**Background**

Operators of distribution transformers protect the high-voltage side with one fuse a phase, clipped in beside a load switch. When one fuse blows, the switch must open all three phases, or the transformer runs on with a phase missing. We need a high-voltage, current-limiting back-up fuse link with a striker that trips the switch and shows which link has blown.

**Goals**

- Rated 36 kV, 20 A, 50 Hz. It breaks every current from 100 A to 31.5 kA, with nothing vented.
- Heat loss at 20 A below 95 W, so that three links can share a cubicle.
- Striker of the medium class of IEC 60282-1: 0.5 to 1.5 J between 4 and 20 mm of travel. The switch needs at least 25 mm of travel and 12 N left at its end.
- Twenty years in indoor switchgear without maintenance, in damp air up to 40 °C.
- Factory cost under €45.

**Constraints**

- It fits existing DIN 43625 bases: two contact barrels 45 ±1 mm across and 33 mm long (+2/0), with 537 mm between their shoulders.
- The striker works on the link's axis. At rest its tip lies within 1 mm of the end face.
- The body may be up to 70 mm across. The link may weigh up to 3.1 kg, since a fitter changes it at arm's length.
- At least 430 mm of creepage between the live ends, because a blown link holds off the full voltage.
- 20,000 links a year.
- The maker is a high-voltage fuse works with its own kiln, whose ware strays by up to 3% in size. Assembly is by hand with bench fixtures, so no fit may rely on matched parts.

# The design

## What the link must survive

The base fixes the ends: 537 + 2 × 33 = 603 mm overall. Three cases size the rest.

- **Carrying 20 A for years.** The heat leaves through the body and the clips.
- **Breaking a fault.** The arcs must together exceed the supply's peak, 36 × 1.41 = 51 kV, and the body must hold the pressure.
- **Striking.** A store of about 1.5 J waits for up to twenty years, then acts within milliseconds.

## Fitting two metres of fuse into half a metre

Fine silver ribbon in quartz sand is the basis: the sand takes up the arc's heat and fuses round it.

| Choice | Alternative | Why the alternative loses |
|---|---|---|
| Ribbon wound on a core | Straight from end to end | 487 mm has room for 33 holes at the same spacing, so 51 kV / 33 = 1.5 kV an arc. The winding has 145 holes: 350 V each |
| Six-ribbed star core | Plain ceramic cylinder | One face of the ribbon would lie on ceramic all the way. On ribs, 12.3 mm of each 14.5 mm span is free in sand |
| Porcelain tube, 54 mm | Porcelain tube, 65 mm, same wall | It adds 0.3 kg of porcelain and about 0.7 kg of sand, and 3.9 kg is over the limit of 3.1 kg |
| Porcelain tube | Glass-fibre tube | At 40 °C air the surface is estimated at 105 °C. Resin ages there for years, chars near an arc and costs more |
| Spring striker | Gas charge | A charge ages in the same heat and brings explosives into the shop |

Two ribbons of 2.4 × 0.05 mm run in parallel, 180° apart, at a pitch of 20 mm. Each has about 2.1 m between the core caps. Without holes the pair has 0.016 × 2.1 / 0.24 = 0.14 ohm; the 1.2 mm holes bring it to an estimated 0.156 ohm. At an average of 115 °C the loss is 0.156 × 1.35 × 20² = 84 W. A 2.0 mm ribbon would give at least 84 × 2.4 / 2.0 = 101 W, over the limit. The two ribbons need only about 5 g of silver.

A core fired 1% off would shift evenly punched holes by up to about 20 mm along the ribbon, so that some would lie on ribs. Each hole is therefore punched on the winding bench, just before the ribbon meets the core, one for each sixth of a turn. The holes so keep step with any core, though this slows the winding.

## Holding the ends on

A cap held by adhesive alone would trust a warm bond with the pressure of a fault. Instead, the cap's 1 mm copper rim is rolled into a groove in the tube, where it hooks 1 mm deep behind the seat. Silicone fills the 1 mm between collar and seat, and more silicone closes the groove. The seals are therefore not relied on for the pull.

The tube keeps a 6.5 mm wall, and 4 mm under the groove, or (49 − 41 × 1.03) / 2 = 3.4 mm if fired 3% large. It is 54 mm across, since one of 53 mm that is fired more than 1.9% small cannot give the full 52 mm seat. At worst 54 × 0.97 = 52.4 mm is left. It is fired plain and overlong, then all seats and grooves are ground. The collar ends before the groove's far edge, so it only ever meets ground porcelain, and a pipe fired 3% large still fits. With 500 mm between the rims, a smooth tube gives the creepage and needs no sheds.

Both ends use the same cap. Its 33 mm recess takes the striker at one end and the fill plug at the other. One set of draw tools serves 40,000 caps, which is a choice made for cost.

Copper straps join core and caps. Their legs slide in straight, centre the core, and are then spread and brazed wherever they lie in the barrel. No length has to match. Across their edges the legs measure 39.6 mm, so they enter even a bore fired 3% small, 41 × 0.97 = 39.8 mm.

## A spring that waits for the fault

The spring is 1.4 mm wire, 12.4 mm across, with 13.5 active coils: 81,500 × 1.4⁴ / (8 × 11³ × 13.5) = 2.18 N/mm. It is 71 mm free and 33.5 mm armed, so it pushes with 82 N. After 30 mm of travel 16 N is left. Between 4 and 20 mm it gives (73 + 38) / 2 × 0.016 = 0.89 J.

A single resistance wire could both hold the pin and limit the current, but 41 N a leg on 0.25 mm wire is 835 MPa, more than soft nichrome bears. The jobs are split:

- **Holding wire:** spring-hard stainless, a hairpin round a ceramic cross pin in the striker pin. The hole for the cross pin is 4.2 mm wide, since 4 × 1.03 = 4.12 mm would not enter one of 4.1 mm. Each leg ends in a cold-formed head behind a brass ferrule, so nothing hangs on friction.
- **Striker wire:** 1.9 m of nichrome, 1.08 × 1.93 / 0.049 = 43 ohm, coiled in the core's bore. In service it takes about 0.1 A.

One ferrule stands on a ceramic bush and the other on the anchor plate, so the current must run through both legs. When the ribbons open, the current moves to this path. The holding wire is estimated to part at 7 A²s, before the striker wire melts at 12 A²s.

The O-ring leaves the guide's bore within 2 mm of travel, so its friction is gone before the 4 mm mark. The pin's collar stops on the guide.

## Pieces and how they are made

| Piece | Material | Process, and what it asks |
|---|---|---|
| Body tube, star core | porcelain | extruded and fired overlong, then ground; one constant section each |
| Contact caps, core caps, fill plug | copper | drawn; one sheet thickness, rounded corners |
| Connectors | copper | blanked and bent; straight legs until fitted |
| Fuse elements | fine silver | punched once a span on the winding bench, wound taut |
| Striker guide, striker pin | brass C360 | turned; running fits and lead-ins |
| Striker housing | brass C260 | drawn; bead rolled after fitting |
| Anchor plate | brass C260 | blanked; one flat outline |
| Ferrules | brass C260 | cut from capillary tube, closed on the wire |
| Cross pin, wire bush | steatite | dry-pressed along the axis; no undercuts |
| Striker spring | spring steel | coiled with closed ends |
| Holding wire | stainless 301 | cold-headed and bent |
| Striker wire | nichrome | coiled in one run |
| Cap beds, rim seals, wire seal | silicone | run into open gaps and cured |

The O-ring, 12 × 1.5 mm EPDM, is bought, as is the sand.

## Building from the inside out

1. Braze the connectors to the core caps, cement the caps on the core, then punch, wind and weld the ribbons.
2. Arm the striker on the bench: pin, holding wire, cross pin, spring and housing, then plate, bush and ferrules while a fixture holds the spring. Roll the housing on to the guide, solder on the striker wire and run the wire seal.
3. Slide the winding into the tube, fit both contact caps, and spread and braze the legs.
4. Draw the striker wire through the core, solder its far end, and solder the guide into its recess.
5. Shake in 0.63 litres of sand and solder in the plug.
6. Inject the cap beds, roll beads and rims, and seal the rims.
7. Push in the greased O-ring from outside.

## Verdict against the brief

The model below does not yet have the locks for guide and fill plug, the seal between housing and guide, or the larger heads on the holding wire that this section asks for. They must be in it before the type test and release.

| Target | Verdict |
|---|---|
| 36 kV, 100 A to 31.5 kA, nothing vented | Missed: only solder holds guide and fill plug against the pressure of a fault, and the rolled joint of housing and guide has no seal, so gas can pass the pin once the O-ring has left. Once both are locked by their shape, the joint is sealed, and rims and tube wall are worked out for the pressure, the rating is still to be tested; only a type test proves it |
| Loss below 95 W | 84 W estimated; to be tested. 95 W is reached at an average of about 160 °C, so the ribbons' average in air of 40 °C must be worked out first |
| 0.5 to 1.5 J | Met by the spring: 0.89 J |
| 25 mm travel, 12 N left | Met when new, at nominal size: 30 mm, 16 N. For twenty years armed and warm, to be tested: a spring that is coiled short and sets by over (16 − 12) / 2.18 = 1.8 mm in all falls below 12 N. That is 5% of its compression, which warm carbon spring wire can lose. The loss must be worked out, and the wire's grade or the spring's length changed to suit |
| Tip within 1 mm of the end face | Met: flush to about 0.1 mm |
| Barrels 45 × 33, 537 between shoulders | Met at nominal size |
| Body up to 70 mm | Met: 56 mm over the collars |
| Up to 3.1 kg | Met at nominal size: 2.9 kg. Ware fired 3% large has 6% more section, which adds about 0.15 kg of porcelain and sand and all but uses up the limit: such a link must be weighed |
| 430 mm creepage | Met: 500 mm between the rims |
| Twenty years in damp air | To be tested |
| Ware strays by 3%, no matched parts | Met: the smallest tube has 52.4 mm for its 52 mm seat, the largest cross pin has 4.12 mm for its 4.2 mm hole, and the ribbons' holes are punched in step with each core |
| 20,000 links a year | Not shown: at 2 × 145 holes a link, the time on the winding bench and the number of benches are to be worked out |
| Under €45 | Not costed, which must be done before release; the common cap, the plain extruded tube and the small silver section serve it |

The trade-offs I accept, all but the holding wire's heads, the order in which the wires part, and the soldered hold of guide and fill plug, which stay open:

- The barrel length of 33 mm sits on its lower limit, so the draw tools must err long.
- The holding wire stays at 835 MPa for its whole life, and each head presses on its ferrule with about 535 MPa. Even hard C260 yields at about 435 MPa, so the head must grow: one of 0.5 mm still passes the 0.6 mm bore and gives 41 / 0.147 = 280 MPa. Both need long-term pull tests.
- The striker relies on one thin wire parting before the other. That order is an estimate, and if it is wrong the switch may not trip. It must be worked out with both wires' tolerances, then tested; a thicker striker wire would widen the gap.
- The pin lands undamped, with up to (82 + 16) / 2 × 0.03 = 1.5 J, and soft solder holds the guide against it, on a narrow ledge and 1 mm of straight recess wall. This needs testing. If the solder gives way, guide and pin fly out and leave the link open while it may still be arcing. The fill plug has no more than solder against the same pressure. Guide and plug must therefore both be locked to their contact caps by their shape, and leave the solder only the sealing and the striker's current. The pressure that the locks must hold, their form and the depth of recess that they need are still to be worked out. They have to close from outside, since the legs are brazed through the same hole.
- The guide's 1 mm chamfer does not quite clear the recess's 1.5 mm corner radius, so the guide stands about 0.1 mm proud.
- Only the core's seats are ground. Ribs fired 3% off leave a step of up to 0.4 mm between core and cap, which the ribbons must cross.

design.py (build123d, millimetres) builds the pieces and their assembly, and ends with product, the parts list, where each made piece names the folder of its shop programs. Its other words: bodies: what moves as one, the first standing still; joins: how the copies of a body hold; joints: a tree, each at 0 in the pose drawn; holds_by: the pair that keeps a setting, or hand, or load; flexible: thin and springy; stops: copies that meet at the end of a range; springs: their two ends; order: each copy with the way it comes from, and how far; show: about six seconds of the product at work; stands: false if it is held, hung or bolted down; mounted: what a wall, door or bench holds; set: formed after fitting; bends: pressed aside as the other moves; in_place: wound, tied or threaded where it sits; yearly: how many are made in a year; spec: the ratings, loads, sizes and flows of such a product; tools: tool points with their payload; fills: oil, gas, sand, potting or vacuum in a vessel, not drawn.

FILE: design.py
"""High-voltage HRC back-up fuse link with spring striker: 20/36 kV, 20 A, 31.5 kA."""
from math import atan, cos, hypot, pi, radians, sin, sqrt, tan

from build123d import *


# Every piece but the cross pin has its own Z along the link's axis. A "depth" is measured inward from an end face.

# Contact cap: the barrel fits the clips of a DIN 43625 / IEC 60282-1 type I base
BODY_L, BARREL_D, BARREL_L, COLLAR_D = 537, 45, 33, 56
LENGTH = BODY_L + 2 * BARREL_L
END_R, NECK_R, SHOULDER_R = 2.5, 1.5, 3
CAP_T = 1
RECESS_D, RECESS_H, SOLDER_GAP = 33, 5, 0.05  # takes the striker guide at one end and the fill plug at the other
CAP_HOLE_D = 28  # lets in the brazing electrode, then the striker or the sand
BEAD_AT, BEAD_W, BEAD_H = BARREL_L + 13, 3, 0.3  # groove rolled into the collar
RIM_AT, RIM_ANGLE, RIM_R, RIM_TIP_D = BARREL_L + 17, 60, 2.5, 51  # rim rolled into the tube's groove

# Body tube
TUBE_D, GROOVE_END, SEAL_D = 54, BARREL_L + 20.5, 52  # fired 3% small, the tube still gives the full seat
TUBE_BORE, TUBE_CHAMFER, BORE_CHAMFER = 41, 1, 0.4
SEAT_D, GROOVE_D, GROOVE_R = 52, 49, 0.5  # seats and grooves are ground from the finished ends
SEAL_AT = RIM_AT + CAP_T / 2
TUBE_AT = BARREL_L + CAP_T
TUBE_L = LENGTH - 2 * TUBE_AT

# Star core and its caps
CORE_L, CORE_D, HUB_D, CORE_BORE = 506, 28, 18, 10
RIBS, RIB_W, RIB_ROOT_R = 6, 4, 1.5
CORE_SEAT_D, CORE_SEAT_L, CORE_CHAMFER = 27, 10, 0.5  # ground, so that the caps go home and lie flush with the ribs
CORE_CAP_T, CORE_CAP_R, CORE_CAP_L, CORE_CAP_HOLE_D = 0.4, 1.2, 10, 14
CORE_AT = (LENGTH - CORE_L) / 2
CORE_CAP_AT = CORE_AT - CORE_CAP_T

# Connector: its legs centre the core in the tube. They are spread and brazed wherever they lie in the barrel, so no length must fit
STRAP_T, STRAP_W, STRAP_R, STRAP_RING_D = 0.6, 8, 1.2, 25
STRAP_X, FOOT_AT, FOOT_L = 19.4, 10, 10
STRAP_H = CORE_CAP_AT - FOOT_AT

# Fuse elements: 2.12 m of each lies between the core caps, which gives 156 milliohm for the pair
ELEMENTS, RIBBON_W, RIBBON_T = 2, 2.4, 0.05
RIBBON_PITCH, SPANS, CAP_SPANS = 20, 145, 2  # straight spans from rib to rib, and round ones on each core cap
RIBBON_HOLE_D = 1.2  # in the middle of each straight span, where an arc starts
TIP_AT, SPAN_ANGLE, SPAN_RISE = (CORE_D - RIB_W) / 2, 360 / RIBS, RIBBON_PITCH / RIBS
CHORD, TIP_ARC = 2 * TIP_AT * sin(pi / RIBS), pi * (RIB_W + RIBBON_T) / RIBS
TIP_RISE = SPAN_RISE * TIP_ARC / (CHORD + TIP_ARC)
RIBBON_AT = (LENGTH - (SPANS + 2 * CAP_SPANS) * SPAN_RISE) / 2

# Striker, IEC 60282-1 medium class: 82 N armed, 16 N at the stop
STROKE, OVERTRAVEL = 30, 0.5  # the pin is pushed in a little further while the ferrules are closed
PIN_D, PIN_BORE, PIN_HEAD_L = 15, 13, 9.5
PIN_COLLAR_D, PIN_COLLAR_L, PIN_PLAY, CHAMFER = 18.6, 2.5, 0.1, 0.3
POCKET_D, POCKET_AT = 6, 3  # blind room for the bight of the holding wire
CROSS_D, CROSS_L, CROSS_HOLE_D, CROSS_AT = 4, 12, 4.2, 6.5  # the hole takes a cross pin fired 3% large
CROSS_HOLE_AT = CROSS_AT - 0.05  # most of the play lies on the side that the spring does not load
GUIDE_L, GUIDE_SEAT_D, GUIDE_CHAMFER = 10, 18.9, 1
CRIMP_AT, CRIMP_W, CRIMP_H = 7.5, 2.5, 0.5  # bead that locks the housing on the guide
HOUSING_BORE, HOUSING_T, HOUSING_R, HOUSING_HOLE_D = 19, 0.5, 1.5, 8
SPRING_D, SPRING_WIRE, SPRING_COILS, SPRING_FREE = 12.4, 1.4, 13.5, 71
RING_BORE, RING_CORD = 12, 1.5  # O-ring in silicone grease, squeezed 13%; it leaves the guide within 2 mm of travel
RING_AT, RING_GROOVE_D, RING_GROOVE_W = 2.3, 12.4, 2
TIP_D, LEAD_IN_R, LEAD_IN_L = 13, 0.5, 1.4  # the O-ring is pushed in over the tip once the guide is soldered
PIN_L = GUIDE_L + STROKE + PIN_COLLAR_L
FLOOR_AT = PIN_L + OVERTRAVEL
SPRING_L = FLOOR_AT - PIN_HEAD_L
PLATE_AT = FLOOR_AT + HOUSING_T

# Holding wire: a hairpin round the cross pin. Its legs share the spring (41 N, 835 MPa each), but lie in series for the current,
# from the ferrule on the bush to the ferrule on the plate. It parts at 7 A2s, before the striker wire melts at 12
HOLD_D, HOLD_HEAD_D, HOLD_HEAD_H = 0.25, 0.4, 0.2  # spring-hard, with a cold-upset button head behind each ferrule
PLATE_D, PLATE_T, PLATE_HOLE_D, WIRE_HOLE_D = 12, 0.8, 3.2, 0.8
BUSH_D, BUSH_L, SPIGOT_D, SPIGOT_L = 5.5, 2, 3, 1.5
DAB_D, DAB_TOP_D, DAB_H = 16, 11, 3.2
FERRULE_D, FERRULE_BORE, FERRULE_L = 2, 0.6, 4  # the tube passes over the head, and is closed under it
CRIMPED_D = sqrt(FERRULE_D**2 - FERRULE_BORE**2 + HOLD_D**2)
LEG_X = (CROSS_D + HOLD_D) / 2
BUSH_AT = PLATE_AT + PLATE_T
ANCHORS = [(LEG_X, 0, BUSH_AT + BUSH_L), (-LEG_X, 0, BUSH_AT)]

# Striker wire: 1.9 m and 43 ohm, in an open coil on the axis of the core's bore, with 2.7 mm of sand all round
WIRE_D, WIRE_BEND_R, WIRE_LAP, WIRE_TAIL = 0.25, 1.5, 3, 14
COIL_R, COIL_PITCH, COIL_TURNS = LEG_X, 3.5, 140
COIL_SLOPE = atan(COIL_PITCH / (2 * pi * COIL_R))
LEAD_Y = (CRIMPED_D + WIRE_D) / 2  # its lead lies along the ferrule on the bush
LEAD_Z = LEAD_Y * cos(COIL_SLOPE) / (1 - sin(COIL_SLOPE))  # the bend into the coil
WIRE_AT = BUSH_AT + BUSH_L + FERRULE_L - WIRE_LAP
COIL_AT = WIRE_AT + 2 * WIRE_LAP + LEAD_Z
WIRE_END = LENGTH - CORE_CAP_AT + STRAP_T + WIRE_D / 2  # its tail lies on the far connector

# Fill plug
PLUG_T, PLUG_H = 0.8, 4.5

ON_FLOOR = (Align.CENTER, Align.CENTER, Align.MIN)


def sheet_section(outline, thickness):
    """Section of formed sheet. outline: (x, z, corner radius) along its underside, from the axis to the rim."""
    with BuildSketch(Plane.XZ) as section:
        with BuildLine():
            FilletPolyline([p[:2] for p in outline], radius=[p[2] for p in outline[1:-1]])
            offset(amount=thickness, side=Side.LEFT)
        make_face()
    return section.sketch


def drawn(outline, thickness):
    with BuildPart() as shell:
        revolve(sheet_section(outline, thickness), axis=Axis.Z)
    return shell.part


def sleeve(outer_d, bore, length):
    with BuildPart() as part:
        Cylinder(outer_d / 2, length, align=ON_FLOOR)
        Hole(bore / 2)
    return part.part


def rim_depth(d):
    """Depth of the rolled rim's outer face at diameter d."""
    return RIM_AT + (COLLAR_D - d) / 2 / tan(radians(RIM_ANGLE))


def bead(r, z, width, depth, radius):
    """(r, z, corner radius) of a groove that is rolled into a wall."""
    return [(r, z - width / 2, 2 * radius), (r - depth, z, radius), (r, z + width / 2, 2 * radius)]


def cap_outline(rim):
    recess, barrel, collar = RECESS_D / 2, BARREL_D / 2, COLLAR_D / 2
    return [(0, RECESS_H, 0), (recess, RECESS_H, NECK_R), (recess, 0, END_R), (barrel, 0, END_R),
            (barrel, BARREL_L, NECK_R), (collar, BARREL_L, SHOULDER_R), *rim]


def make_contact_cap(rim=None):
    collar = COLLAR_D / 2
    rolled = [*bead(collar, BEAD_AT, BEAD_W, BEAD_H, NECK_R), (collar, RIM_AT, RIM_R), (RIM_TIP_D / 2, rim_depth(RIM_TIP_D), 0)]
    with BuildPart() as cap:
        add(drawn(cap_outline(rim or rolled), CAP_T))
        Hole(CAP_HOLE_D / 2)
    return cap.part


def make_connector(spread=True):
    """A ring for the floor of the core cap, with two legs that reach into the barrel. The electrodes press their feet to its wall."""
    straight = CORE_CAP_AT - BARREL_L if spread else STRAP_H
    leg = sheet_section([(0, 0, 0), (STRAP_X, 0, STRAP_R + STRAP_T), (STRAP_X, straight, 0)], STRAP_T)
    with BuildPart() as strap:
        extrude(leg, amount=STRAP_W / 2, both=True)
        if spread:
            with BuildSketch(Plane.XY.offset(STRAP_H - FOOT_L), mode=Mode.PRIVATE) as foot:
                Circle(BARREL_D / 2 - CAP_T)
                Circle(BARREL_D / 2 - CAP_T - STRAP_T, mode=Mode.SUBTRACT)
                Rectangle(BARREL_D, STRAP_W, align=(Align.MIN, Align.CENTER), mode=Mode.INTERSECT)
            loft([strap.faces().sort_by(Axis.Z)[-1], foot.sketch.face()])
            extrude(foot.sketch, amount=FOOT_L)
        mirror(about=Plane.YZ)
        Cylinder(STRAP_RING_D / 2, STRAP_T, align=ON_FLOOR)
        Hole(CORE_CAP_HOLE_D / 2)
    return strap.part


def tube_end():
    """(r, z) of the ground seat and groove. The rolled rim lies on the groove's outer flank."""
    floor, seat, outer = GROOVE_D / 2, SEAT_D / 2, TUBE_D / 2
    flank = CAP_T / sin(radians(RIM_ANGLE)) + TUBE_AT
    groove_end = GROOVE_END - TUBE_AT
    return [(seat - TUBE_CHAMFER, 0), (seat, TUBE_CHAMFER), (seat, rim_depth(SEAT_D) - flank), (floor, rim_depth(GROOVE_D) - flank),
            (floor, groove_end - (outer - floor) / tan(radians(RIM_ANGLE))), (outer, groove_end)]


def make_body_tube():
    bore = TUBE_BORE / 2
    with BuildPart() as tube:
        with BuildSketch(Plane.XZ) as half:
            Polygon((bore, BORE_CHAMFER), (bore + BORE_CHAMFER, 0), *tube_end(), (TUBE_D / 2, TUBE_L / 2), (bore, TUBE_L / 2), align=None)
            fillet(half.vertices().filter_by(lambda v: abs(v.X - GROOVE_D / 2) < 0.01), GROOVE_R)
        revolve(axis=Axis.Z)
        mirror(about=Plane.XY.offset(TUBE_L / 2))
    return tube.part


def make_cap_bed():
    """Sealant that fills the room between seat and collar. It bonds to both, so that the cap can neither leak, rock nor turn."""
    with BuildPart() as bed:
        with Locations((0, 0, TUBE_CHAMFER)):
            add(sleeve(COLLAR_D - 2 * CAP_T, SEAT_D, RIM_AT - CAP_T / 2 - TUBE_AT - TUBE_CHAMFER))
        with Locations((0, 0, -TUBE_AT)):
            add(make_contact_cap(), mode=Mode.SUBTRACT)
    return bed.part


def make_rim_seal():
    """Sealant that fills what the rolled rim leaves of the groove."""
    with BuildPart() as seal:
        add(sleeve(SEAL_D, GROOVE_D, GROOVE_END - SEAL_AT))
        with Locations((0, 0, TUBE_AT - SEAL_AT)):
            add(make_body_tube(), mode=Mode.SUBTRACT)
        with Locations((0, 0, -SEAL_AT)):
            add(make_contact_cap(), mode=Mode.SUBTRACT)
    return seal.part


def star(length):
    """The extruded rod: round-tipped ribs on a hollow hub."""
    with BuildPart() as rod:
        with BuildSketch() as section:
            Circle(HUB_D / 2)
            with PolarLocations(0, RIBS // 2, angular_range=180):
                SlotOverall(CORE_D, RIB_W)
            fillet(section.vertices().filter_by(lambda v: hypot(v.X, v.Y) < HUB_D / 2 + 0.01 and abs(v.Y) > 0.01), RIB_ROOT_R)
            Circle(CORE_BORE / 2, mode=Mode.SUBTRACT)
        extrude(amount=length)
    return rod.part


def core_end():
    """(r, z) of the ground seat."""
    seat = CORE_SEAT_D / 2
    return [(seat - CORE_CHAMFER, 0), (seat, CORE_CHAMFER), (seat, CORE_SEAT_L), (CORE_D / 2, CORE_SEAT_L)]


def make_star_core():
    with BuildPart() as core:
        add(star(CORE_L))
        with BuildSketch(Plane.XZ):
            Polygon((CORE_D, 0), (CORE_D, CORE_SEAT_L), *reversed(core_end()), align=None)
            mirror(about=Plane.XZ.offset(-CORE_L / 2))
        revolve(axis=Axis.Z, mode=Mode.SUBTRACT)
    return core.part


def core_cap_outline():
    return [(0, 0, 0), (CORE_D / 2, 0, CORE_CAP_R), (CORE_D / 2, CORE_CAP_L, 0)]


def make_core_cap():
    with BuildPart() as cap:
        add(drawn(core_cap_outline(), CORE_CAP_T))
        Hole(CORE_CAP_HOLE_D / 2)
    return cap.part


def wrap(radius, angle, rise):
    """Ribbon that climbs round a cylinder, from its +X side."""
    with BuildPart() as ribbon:
        with BuildLine():
            Helix(rise * 360 / angle, rise, radius)
        with BuildSketch(Plane.XZ):
            with Locations((radius + RIBBON_T / 2, 0)):
                Rectangle(RIBBON_T, RIBBON_W)
        sweep(is_frenet=True)
    return ribbon.part


def make_fuse_element():
    """Perforated silver ribbon, wound taut: round on the core caps and the tips of the ribs, straight between the ribs."""
    half_tip = wrap(RIB_W / 2, SPAN_ANGLE / 2, TIP_RISE / 2)
    on_cap = wrap(CORE_D / 2, CAP_SPANS * SPAN_ANGLE, CAP_SPANS * SPAN_RISE)
    off_tip = Location((TIP_AT, 0, TIP_RISE / 2), (0, 0, SPAN_ANGLE / 2))
    chord = Vector(0, CHORD, SPAN_RISE - TIP_RISE)
    with BuildPart() as straight:
        with BuildSketch(Plane.XZ):
            with Locations(((RIB_W + RIBBON_T) / 2, 0)):
                Rectangle(RIBBON_T, RIBBON_W)
        extrude(amount=chord.length, dir=chord)
        with Locations(chord / 2):
            Cylinder(RIBBON_HOLE_D / 2, 2 * RIB_W, rotation=(0, 90, 0), mode=Mode.SUBTRACT)
    with BuildPart() as span:
        with Locations(off_tip):
            add(straight.part)
        with Locations(Pos(TIP_AT, 0, 0), off_tip * Pos(chord)):
            add(half_tip)
    ribs = [Location((0, 0, k * SPAN_RISE), (0, 0, k * SPAN_ANGLE)) for k in range(CAP_SPANS + SPANS + 1)]
    with BuildPart() as ribbon:
        with Locations(ribs[CAP_SPANS:-1]):
            add(span.part)
        with Locations(ribs[0], ribs[-1]):
            add(on_cap)
    return ribbon.part


def guide_outline():
    """(r, z) of the outside, from the end face to the face that stops the pin. The housing's rim stops on the flange."""
    flange, seat = RECESS_D / 2 - SOLDER_GAP, GUIDE_SEAT_D / 2
    slope = 2 * CRIMP_H / CRIMP_W
    root = HOUSING_BORE / 2 + HOUSING_T - CRIMP_H - HOUSING_T * hypot(1, slope)
    half = (seat - root) / slope
    return [(flange, 0), (flange, RECESS_H - GUIDE_CHAMFER), (flange - GUIDE_CHAMFER, RECESS_H), (seat, RECESS_H),
            (seat, CRIMP_AT - half), (root, CRIMP_AT), (seat, CRIMP_AT + half), (seat, GUIDE_L - CHAMFER), (seat - CHAMFER, GUIDE_L)]


def make_striker_guide():
    bore = PIN_D / 2
    with BuildPart() as guide:
        with BuildSketch(Plane.XZ):
            Polygon((bore, LEAD_IN_L), (bore + LEAD_IN_R, 0), *guide_outline(), (bore + CHAMFER, GUIDE_L), (bore, GUIDE_L - CHAMFER), align=None)
        revolve(axis=Axis.Z)
    return guide.part


def housing_outline(crimped=True):
    outer = HOUSING_BORE / 2 + HOUSING_T
    crimp = bead(outer, PLATE_AT - CRIMP_AT, CRIMP_W, CRIMP_H, HOUSING_T) if crimped else []
    return [(0, 0, 0), (outer, 0, HOUSING_R), *crimp, (outer, PLATE_AT - RECESS_H, 0)]


def make_striker_housing(crimped=True):
    """Drawn cup, floor at z = 0. A bead near its rim is rolled into the groove of the guide."""
    with BuildPart() as housing:
        add(drawn(housing_outline(crimped), HOUSING_T))
        Hole(HOUSING_HOLE_D / 2)
    return housing.part


def make_striker_pin():
    """Hollow pin, with its closed tip at z = 0. The tip meets the trip flap of the switch."""
    with BuildPart() as pin:
        Cylinder(TIP_D / 2, RING_AT, align=ON_FLOOR)
        chamfer(pin.edges().sort_by(Axis.Z)[0], 2 * CHAMFER)
        with Locations((0, 0, RING_AT)):
            Cylinder((PIN_D - PIN_PLAY) / 2, PIN_L - RING_AT, align=ON_FLOOR)
        with Locations((0, 0, PIN_L - PIN_COLLAR_L)):
            Cylinder(PIN_COLLAR_D / 2, PIN_COLLAR_L, align=ON_FLOOR)
        with Locations((0, 0, PIN_L)):
            CounterBoreHole(POCKET_D / 2, PIN_BORE / 2, PIN_L - PIN_HEAD_L, PIN_L - POCKET_AT)
        chamfer(pin.edges().group_by(Axis.Z)[-1].sort_by(SortBy.RADIUS)[0], CHAMFER)
        chamfer(pin.edges().group_by(Axis.Z)[-1].sort_by(SortBy.RADIUS)[-1], 2 * CHAMFER)  # clears the housing's corner
        with Locations((0, 0, RING_AT - RING_GROOVE_W / 2)):
            add(sleeve(PIN_D, RING_GROOVE_D, RING_GROOVE_W), mode=Mode.SUBTRACT)
        with Locations(Location((0, 0, CROSS_HOLE_AT), (90, 0, 0))):
            Hole(CROSS_HOLE_D / 2)
    return pin.part


def make_cross_pin():
    """Steatite, so that no current passes from the holding wire into pin, spring or guide."""
    with BuildPart() as rod:
        Cylinder(CROSS_D / 2, CROSS_L)
        chamfer(rod.edges().filter_by(GeomType.CIRCLE), CHAMFER)
    return rod.part


def make_o_ring():
    with BuildPart() as ring:
        Torus((RING_BORE + RING_CORD) / 2, RING_CORD / 2)
    return ring.part


def make_striker_spring():
    return sleeve(SPRING_D, SPRING_D - 2 * SPRING_WIRE, SPRING_L)


def make_holding_wire():
    """Hairpin with a head at each end, as it lies in the striker."""
    ends = [(x, y, z + FERRULE_L) for x, y, z in ANCHORS]
    with BuildPart() as wire:
        with BuildLine():
            Line(ends[0], (LEG_X, 0, CROSS_AT))
            TangentArc((LEG_X, 0, CROSS_AT), (-LEG_X, 0, CROSS_AT), tangent=(0, 0, -1))
            Line((-LEG_X, 0, CROSS_AT), ends[1])
        with BuildSketch(Plane(ends[0])):
            Circle(HOLD_D / 2)
        sweep()
        with Locations(ends):
            Cylinder(HOLD_HEAD_D / 2, HOLD_HEAD_H, align=ON_FLOOR)
    return wire.part


def make_anchor_plate():
    """Is threaded on both legs in the open, once they stand out of the housing's wide hole."""
    with BuildPart() as plate:
        Cylinder(PLATE_D / 2, PLATE_T, align=ON_FLOOR)
        with Locations((LEG_X, 0)):
            Hole(PLATE_HOLE_D / 2)
        with Locations((-LEG_X, 0)):
            Hole(WIRE_HOLE_D / 2)
    return plate.part


def make_wire_bush():
    """Keeps one leg off the plate, so that the current must run through the whole holding wire."""
    with BuildPart() as bush:
        Cylinder(BUSH_D / 2, BUSH_L, align=ON_FLOOR)
        with Locations((0, 0, -SPIGOT_L)):
            Cylinder(SPIGOT_D / 2, SPIGOT_L, align=ON_FLOOR)
        ends = bush.edges().group_by(Axis.Z)
        chamfer(ends[0] + ends[-1], CHAMFER)
        Hole(WIRE_HOLE_D / 2)
    return bush.part


def make_wire_seal():
    """A dab of sealant on the back of the housing, over plate, bush and the feet of the ferrules."""
    with BuildPart() as seal:
        Cone(DAB_D / 2, DAB_TOP_D / 2, DAB_H, align=ON_FLOOR)
        Cylinder(PLATE_D / 2, PLATE_T, align=ON_FLOOR, mode=Mode.SUBTRACT)
        with Locations((LEG_X, 0, PLATE_T)):
            Cylinder(BUSH_D / 2, BUSH_L, align=ON_FLOOR, mode=Mode.SUBTRACT)
        with GridLocations(2 * LEG_X, 0, 2, 1):
            Hole(CRIMPED_D / 2)
    return seal.part


def make_ferrule():
    """Brass sleeve, as closed on the wire."""
    return sleeve(CRIMPED_D, HOLD_D, FERRULE_L)


def make_striker_wire():
    """A lead on the ferrule, an open coil on the axis of the core, and a tail that lies on the far connector."""
    coil_end = COIL_AT + COIL_TURNS * COIL_PITCH
    start, lead_in, lead_out = (COIL_R, -LEAD_Y, WIRE_AT), (COIL_R, -LEAD_Y, COIL_AT - LEAD_Z), (COIL_R, LEAD_Y, coil_end + LEAD_Z)
    with BuildPart() as wire:
        with BuildLine():
            Line(start, lead_in)
            TangentArc(lead_in, (COIL_R, 0, COIL_AT), tangent=(0, 0, 1))
            for k in range(COIL_TURNS):
                add(Pos(0, 0, COIL_AT + k * COIL_PITCH) * Edge.make_helix(COIL_PITCH, COIL_PITCH, COIL_R))
            TangentArc(lead_out, (COIL_R, 0, coil_end), tangent=(0, 0, -1))
            FilletPolyline(lead_out, (COIL_R, LEAD_Y, WIRE_END), (COIL_R + WIRE_TAIL, LEAD_Y, WIRE_END), radius=WIRE_BEND_R)
        with BuildSketch(Plane(start)):
            Circle(WIRE_D / 2)
        sweep()
    return wire.part


def plug_outline():
    wall = RECESS_D / 2 - SOLDER_GAP
    return [(0, 0, 0), (wall, 0, NECK_R + PLUG_T), (wall, PLUG_H, 0)]


def make_fill_plug():
    """A cup that is soldered in the recess, floor on floor and wall in wall."""
    return drawn(plug_outline(), PLUG_T)


AXIS_Z = COLLAR_D / 2
ENDS = [Location((side * LENGTH / 2, 0, AXIS_Z), (0, -90 * side, 0)) for side in (1, -1)]
STRIKER_END, PLAIN_END = ENDS  # the striker is at the right


def at(depth, end=STRIKER_END, outward=False):
    """The place on the axis at this depth behind an end face, with Z pointing in, or out."""
    return end * Location((0, 0, depth), (180 * outward, 0, 0))


if __name__ == "__main__":
    contact_cap, connector, core_cap = make_contact_cap(), make_connector(), make_core_cap()
    cap_bed, rim_seal, element, ferrule = make_cap_bed(), make_rim_seal(), make_fuse_element(), make_ferrule()
    assembly = Compound(children=[
        at(TUBE_AT) * make_body_tube(),  # Body tube-1
        *[end * contact_cap for end in ENDS],  # Contact cap
        *[at(TUBE_AT, end) * cap_bed for end in ENDS],  # Cap bed
        *[at(SEAL_AT, end) * rim_seal for end in ENDS],  # Rim seal
        *[at(CORE_CAP_AT, end, outward=True) * connector for end in ENDS],  # Connector
        *[at(CORE_CAP_AT, end) * core_cap for end in ENDS],  # Core cap
        at(CORE_AT) * make_star_core(),  # Star core-1
        *[at(RIBBON_AT) * Rot(0, 0, k * 360 / ELEMENTS) * element for k in range(ELEMENTS)],  # Fuse element
        at(0) * make_striker_guide(),  # Striker guide-1
        at(PLATE_AT, outward=True) * make_striker_housing(),  # Striker housing-1
        at(0) * make_striker_pin(),  # Striker pin-1
        at(CROSS_AT) * Rot(90, 0, 0) * make_cross_pin(),  # Cross pin-1
        at(RING_AT) * make_o_ring(),  # O-ring-1
        at(PIN_HEAD_L) * make_striker_spring(),  # Striker spring-1
        at(0) * make_holding_wire(),  # Holding wire-1
        at(PLATE_AT) * make_anchor_plate(),  # Anchor plate-1
        at(BUSH_AT) * Pos(LEG_X, 0, 0) * make_wire_bush(),  # Wire bush-1
        *[at(0) * Pos(anchor) * ferrule for anchor in ANCHORS],  # Ferrule
        at(PLATE_AT) * make_wire_seal(),  # Wire seal-1
        at(0) * make_striker_wire(),  # Striker wire-1
        at(RECESS_H, PLAIN_END, outward=True) * make_fill_plug(),  # Fill plug-1
    ])

RIGHT, LEFT = [1, 0, 0], [-1, 0, 0]


def point(depth):
    return [LENGTH / 2 - depth, 0, AXIS_Z]


product = {
    "name": "HV HRC fuse link with striker, 20/36 kV 20 A",
    "yearly": 20000,
    "pieces": {
        "Body tube": {"folder": "body_tube", "material": "porcelain", "finish": "#231815 glossy glaze"},
        "Contact cap": {"folder": "contact_cap", "material": "copper ETP", "finish": "silver", "set": True},
        "Cap bed": {"folder": "cap_bed", "material": "silicone", "finish": "#dcd8d0 rubber"},
        "Rim seal": {"folder": "rim_seal", "material": "silicone", "finish": "#dcd8d0 rubber"},
        "Connector": {"folder": "connector", "material": "copper ETP", "finish": "silver", "set": True},
        "Core cap": {"folder": "core_cap", "material": "copper ETP", "finish": "copper"},
        "Star core": {"folder": "star_core", "material": "porcelain", "finish": "#e9e2d0 ceramic"},
        "Fuse element": {"folder": "fuse_element", "material": "fine silver", "finish": "silver", "flexible": True},
        "Striker guide": {"folder": "striker_guide", "material": "brass C360", "finish": "tin"},
        "Striker housing": {"folder": "striker_housing", "material": "brass C260", "finish": "brass", "set": True},
        "Striker pin": {"folder": "striker_pin", "material": "brass C360", "finish": "nickel"},
        "Cross pin": {"folder": "cross_pin", "material": "ceramic steatite", "finish": "#e9e2d0 ceramic"},
        "O-ring": {"bought": f"ORING {RING_BORE}x{RING_CORD}", "material": "rubber EPDM"},
        "Striker spring": {"folder": "striker_spring", "material": "spring steel", "finish": "zinc steel"},
        "Holding wire": {"folder": "holding_wire", "material": "stainless spring steel 301", "finish": "steel", "flexible": True},
        "Anchor plate": {"folder": "anchor_plate", "material": "brass C260", "finish": "brass"},
        "Wire bush": {"folder": "wire_bush", "material": "ceramic steatite", "finish": "#e9e2d0 ceramic"},
        "Ferrule": {"folder": "ferrule", "material": "brass C260", "finish": "brass", "set": True},
        "Wire seal": {"folder": "wire_seal", "material": "silicone", "finish": "#dcd8d0 rubber"},
        "Striker wire": {"folder": "striker_wire", "material": "nichrome", "finish": "steel", "flexible": True},
        "Fill plug": {"folder": "fill_plug", "material": "copper ETP", "finish": "silver"},
    },
    "bodies": {"link": ["Body tube-1"], "pin": ["Striker pin-1", "Cross pin-1", "O-ring-1"]},
    "joins": [
        *[join for n in (1, 2) for join in (
            [f"Connector-{n}", f"Core cap-{n}", "solder"],  # resistance-brazed with silver-phosphorus foil, on the bench, between two electrodes
            [f"Core cap-{n}", "Star core-1", "glue"],  # ceramic cement
            [f"Fuse element-{n}", "Core cap-1", "weld"],  # resistance spot welds
            [f"Fuse element-{n}", "Core cap-2", "weld"],
            [f"Fuse element-{n}", "Star core-1", "glue"],  # ceramic cement, run along two opposite ribs, tacks each half turn
            [f"Contact cap-{n}", "Body tube-1", "crimp"],
            [f"Connector-{n}", f"Contact cap-{n}", "solder"],  # brazed likewise: a cranked electrode through the end hole, a cooled one outside
            [f"Rim seal-{n}", "Body tube-1", "glue"],  # no separate glue: the sealant itself cures on porcelain and rim
            [f"Ferrule-{n}", "Holding wire-1", "crimp"],
        )],
        ["Cross pin-1", "Striker pin-1", "glue"],
        ["Ferrule-2", "Anchor plate-1", "solder"],
        ["Anchor plate-1", "Striker housing-1", "solder"],
        ["Striker housing-1", "Striker guide-1", "crimp"],
        ["Wire seal-1", "Striker housing-1", "glue"],  # no separate glue: the sealant itself cures on what it covers
        ["Striker wire-1", "Ferrule-1", "solder"],  # the wire's ends are tinned beforehand, with acid flux, and washed
        ["Striker wire-1", "Connector-2", "solder"],
        ["Striker guide-1", "Contact cap-1", "solder"],  # soft solder, by induction at the rim
        ["Fill plug-1", "Contact cap-2", "solder"],
    ],
    "joints": [{"name": "striker", "type": "slide", "on": "link", "moves": "pin", "at": point(0), "axis": RIGHT,
                "range": [-OVERTRAVEL, STROKE], "holds_by": ["Holding wire-1", "Cross pin-1"]}],
    "bends": [["Holding wire-1", "Cross pin-1"]],
    "stops": [{"joint": "striker", "at": -OVERTRAVEL, "between": ["Striker pin-1", "Striker housing-1"]},
              {"joint": "striker", "at": STROKE, "between": ["Striker pin-1", "Striker guide-1"]}],
    "springs": [{"copy": "Striker spring-1", "from": ["link", point(FLOOR_AT)], "to": ["pin", point(PIN_HEAD_L)]}],
    "fills": [{"in": "Body tube-1", "of": "quartz sand", "litres": 0.63}],  # grains of 0.2 to 0.5; fills tube, core bore and both barrels
    "order": [
        *[{"group": f"core end {n}", "steps": [{"put": [f"Core cap-{n}"]}, {"put": [f"Connector-{n}"], "from": way, "travel": 10}]}
          for n, way in ((1, RIGHT), (2, LEFT))],
        {"group": "winding", "steps": [
            {"put": ["Star core-1"]},
            {"put": ["@core end 1"], "from": RIGHT, "travel": 20},
            {"put": ["@core end 2"], "from": LEFT, "travel": 20},
            {"put": ["Fuse element-1", "Fuse element-2"], "in_place": "wound"}]},  # under 3 N; the bench punches a hole for each sixth of a turn, the first over a flute
        {"group": "striker", "steps": [
            {"put": ["Striker pin-1"]},
            {"put": ["Holding wire-1"], "from": LEFT, "travel": 50},
            {"put": ["Cross pin-1"], "from": [0, -1, 0], "travel": 20},
            {"put": ["Striker spring-1"], "from": LEFT, "travel": 50},
            {"put": ["Striker housing-1"], "from": LEFT, "travel": 50},  # a fixture holds the spring down until the ferrules are closed
            {"put": ["Anchor plate-1"], "from": LEFT, "travel": 10},
            {"put": ["Wire bush-1"], "from": LEFT, "travel": 10},
            {"put": ["Ferrule-1", "Ferrule-2"], "from": LEFT, "travel": 10},
            {"put": ["Striker guide-1"], "from": RIGHT, "travel": 20},  # its bead is rolled on the bench
            {"put": ["Striker wire-1"], "from": LEFT, "travel": 10},
            {"put": ["Wire seal-1"], "in_place": "poured"}]},
        {"put": ["Body tube-1"]},
        {"put": ["@winding"], "from": RIGHT, "travel": LENGTH},  # it rides on the legs of its connectors, which are still straight
        {"put": ["Contact cap-1"], "from": RIGHT, "travel": 50},
        {"put": ["Contact cap-2"], "from": LEFT, "travel": 50},  # a jig holds both caps home and in line; the legs are spread and brazed
        {"put": ["@striker"], "from": RIGHT, "travel": LENGTH},  # a snare draws the limp coil through the core
        {"put": ["Fill plug-1"], "from": LEFT, "travel": 10},  # after the sand has been shaken in, with the link upright
        {"put": ["Cap bed-1", "Cap bed-2"], "in_place": "poured"},  # injected under the straight collars; then beads and rims are rolled
        {"put": ["Rim seal-1", "Rim seal-2"], "in_place": "poured"},
        {"put": ["O-ring-1"], "from": RIGHT, "travel": 10},  # with silicone grease, which also fills the gap round the tip
    ],
    "show": [{"move": {"striker": 0}, "seconds": 1.5}, {"move": {"striker": STROKE}, "seconds": 0.5},
             {"move": {"striker": STROKE}, "seconds": 4}],
    "stands": False,
    "mounted": ["Contact cap-1", "Contact cap-2"],  # in the spring clips of the base
    "spec": {
        "size": [LENGTH, COLLAR_D, COLLAR_D], "grams": 2900,
        "mates": [["Contact cap-1", "HV fuse 537"], ["Contact cap-2", "HV fuse 537"]],
        "swap": {"pull": [0, -1, 0], "grip": "Body tube-1", "release": "spring clips of the base", "live": False, "tools": False},
        # the ratings of the type, which only a type test can prove; bil_kv is that of the base
        "volts": 36000, "amps": 20, "hz": 50, "ka": 31.5, "bil_kv": 170, "watts_lost": 84, "cooling": "AN",
        "hot": {"Fuse element-1": 130, "Fuse element-2": 130, "Striker wire-1": 130},  # at mid-length and 20 A; the mean of 115 gives 84 W
        "work": [{"drive": "striker", "by": "spring", "out": "striker", "travel": STROKE, "newtons": 15}],
    },
}
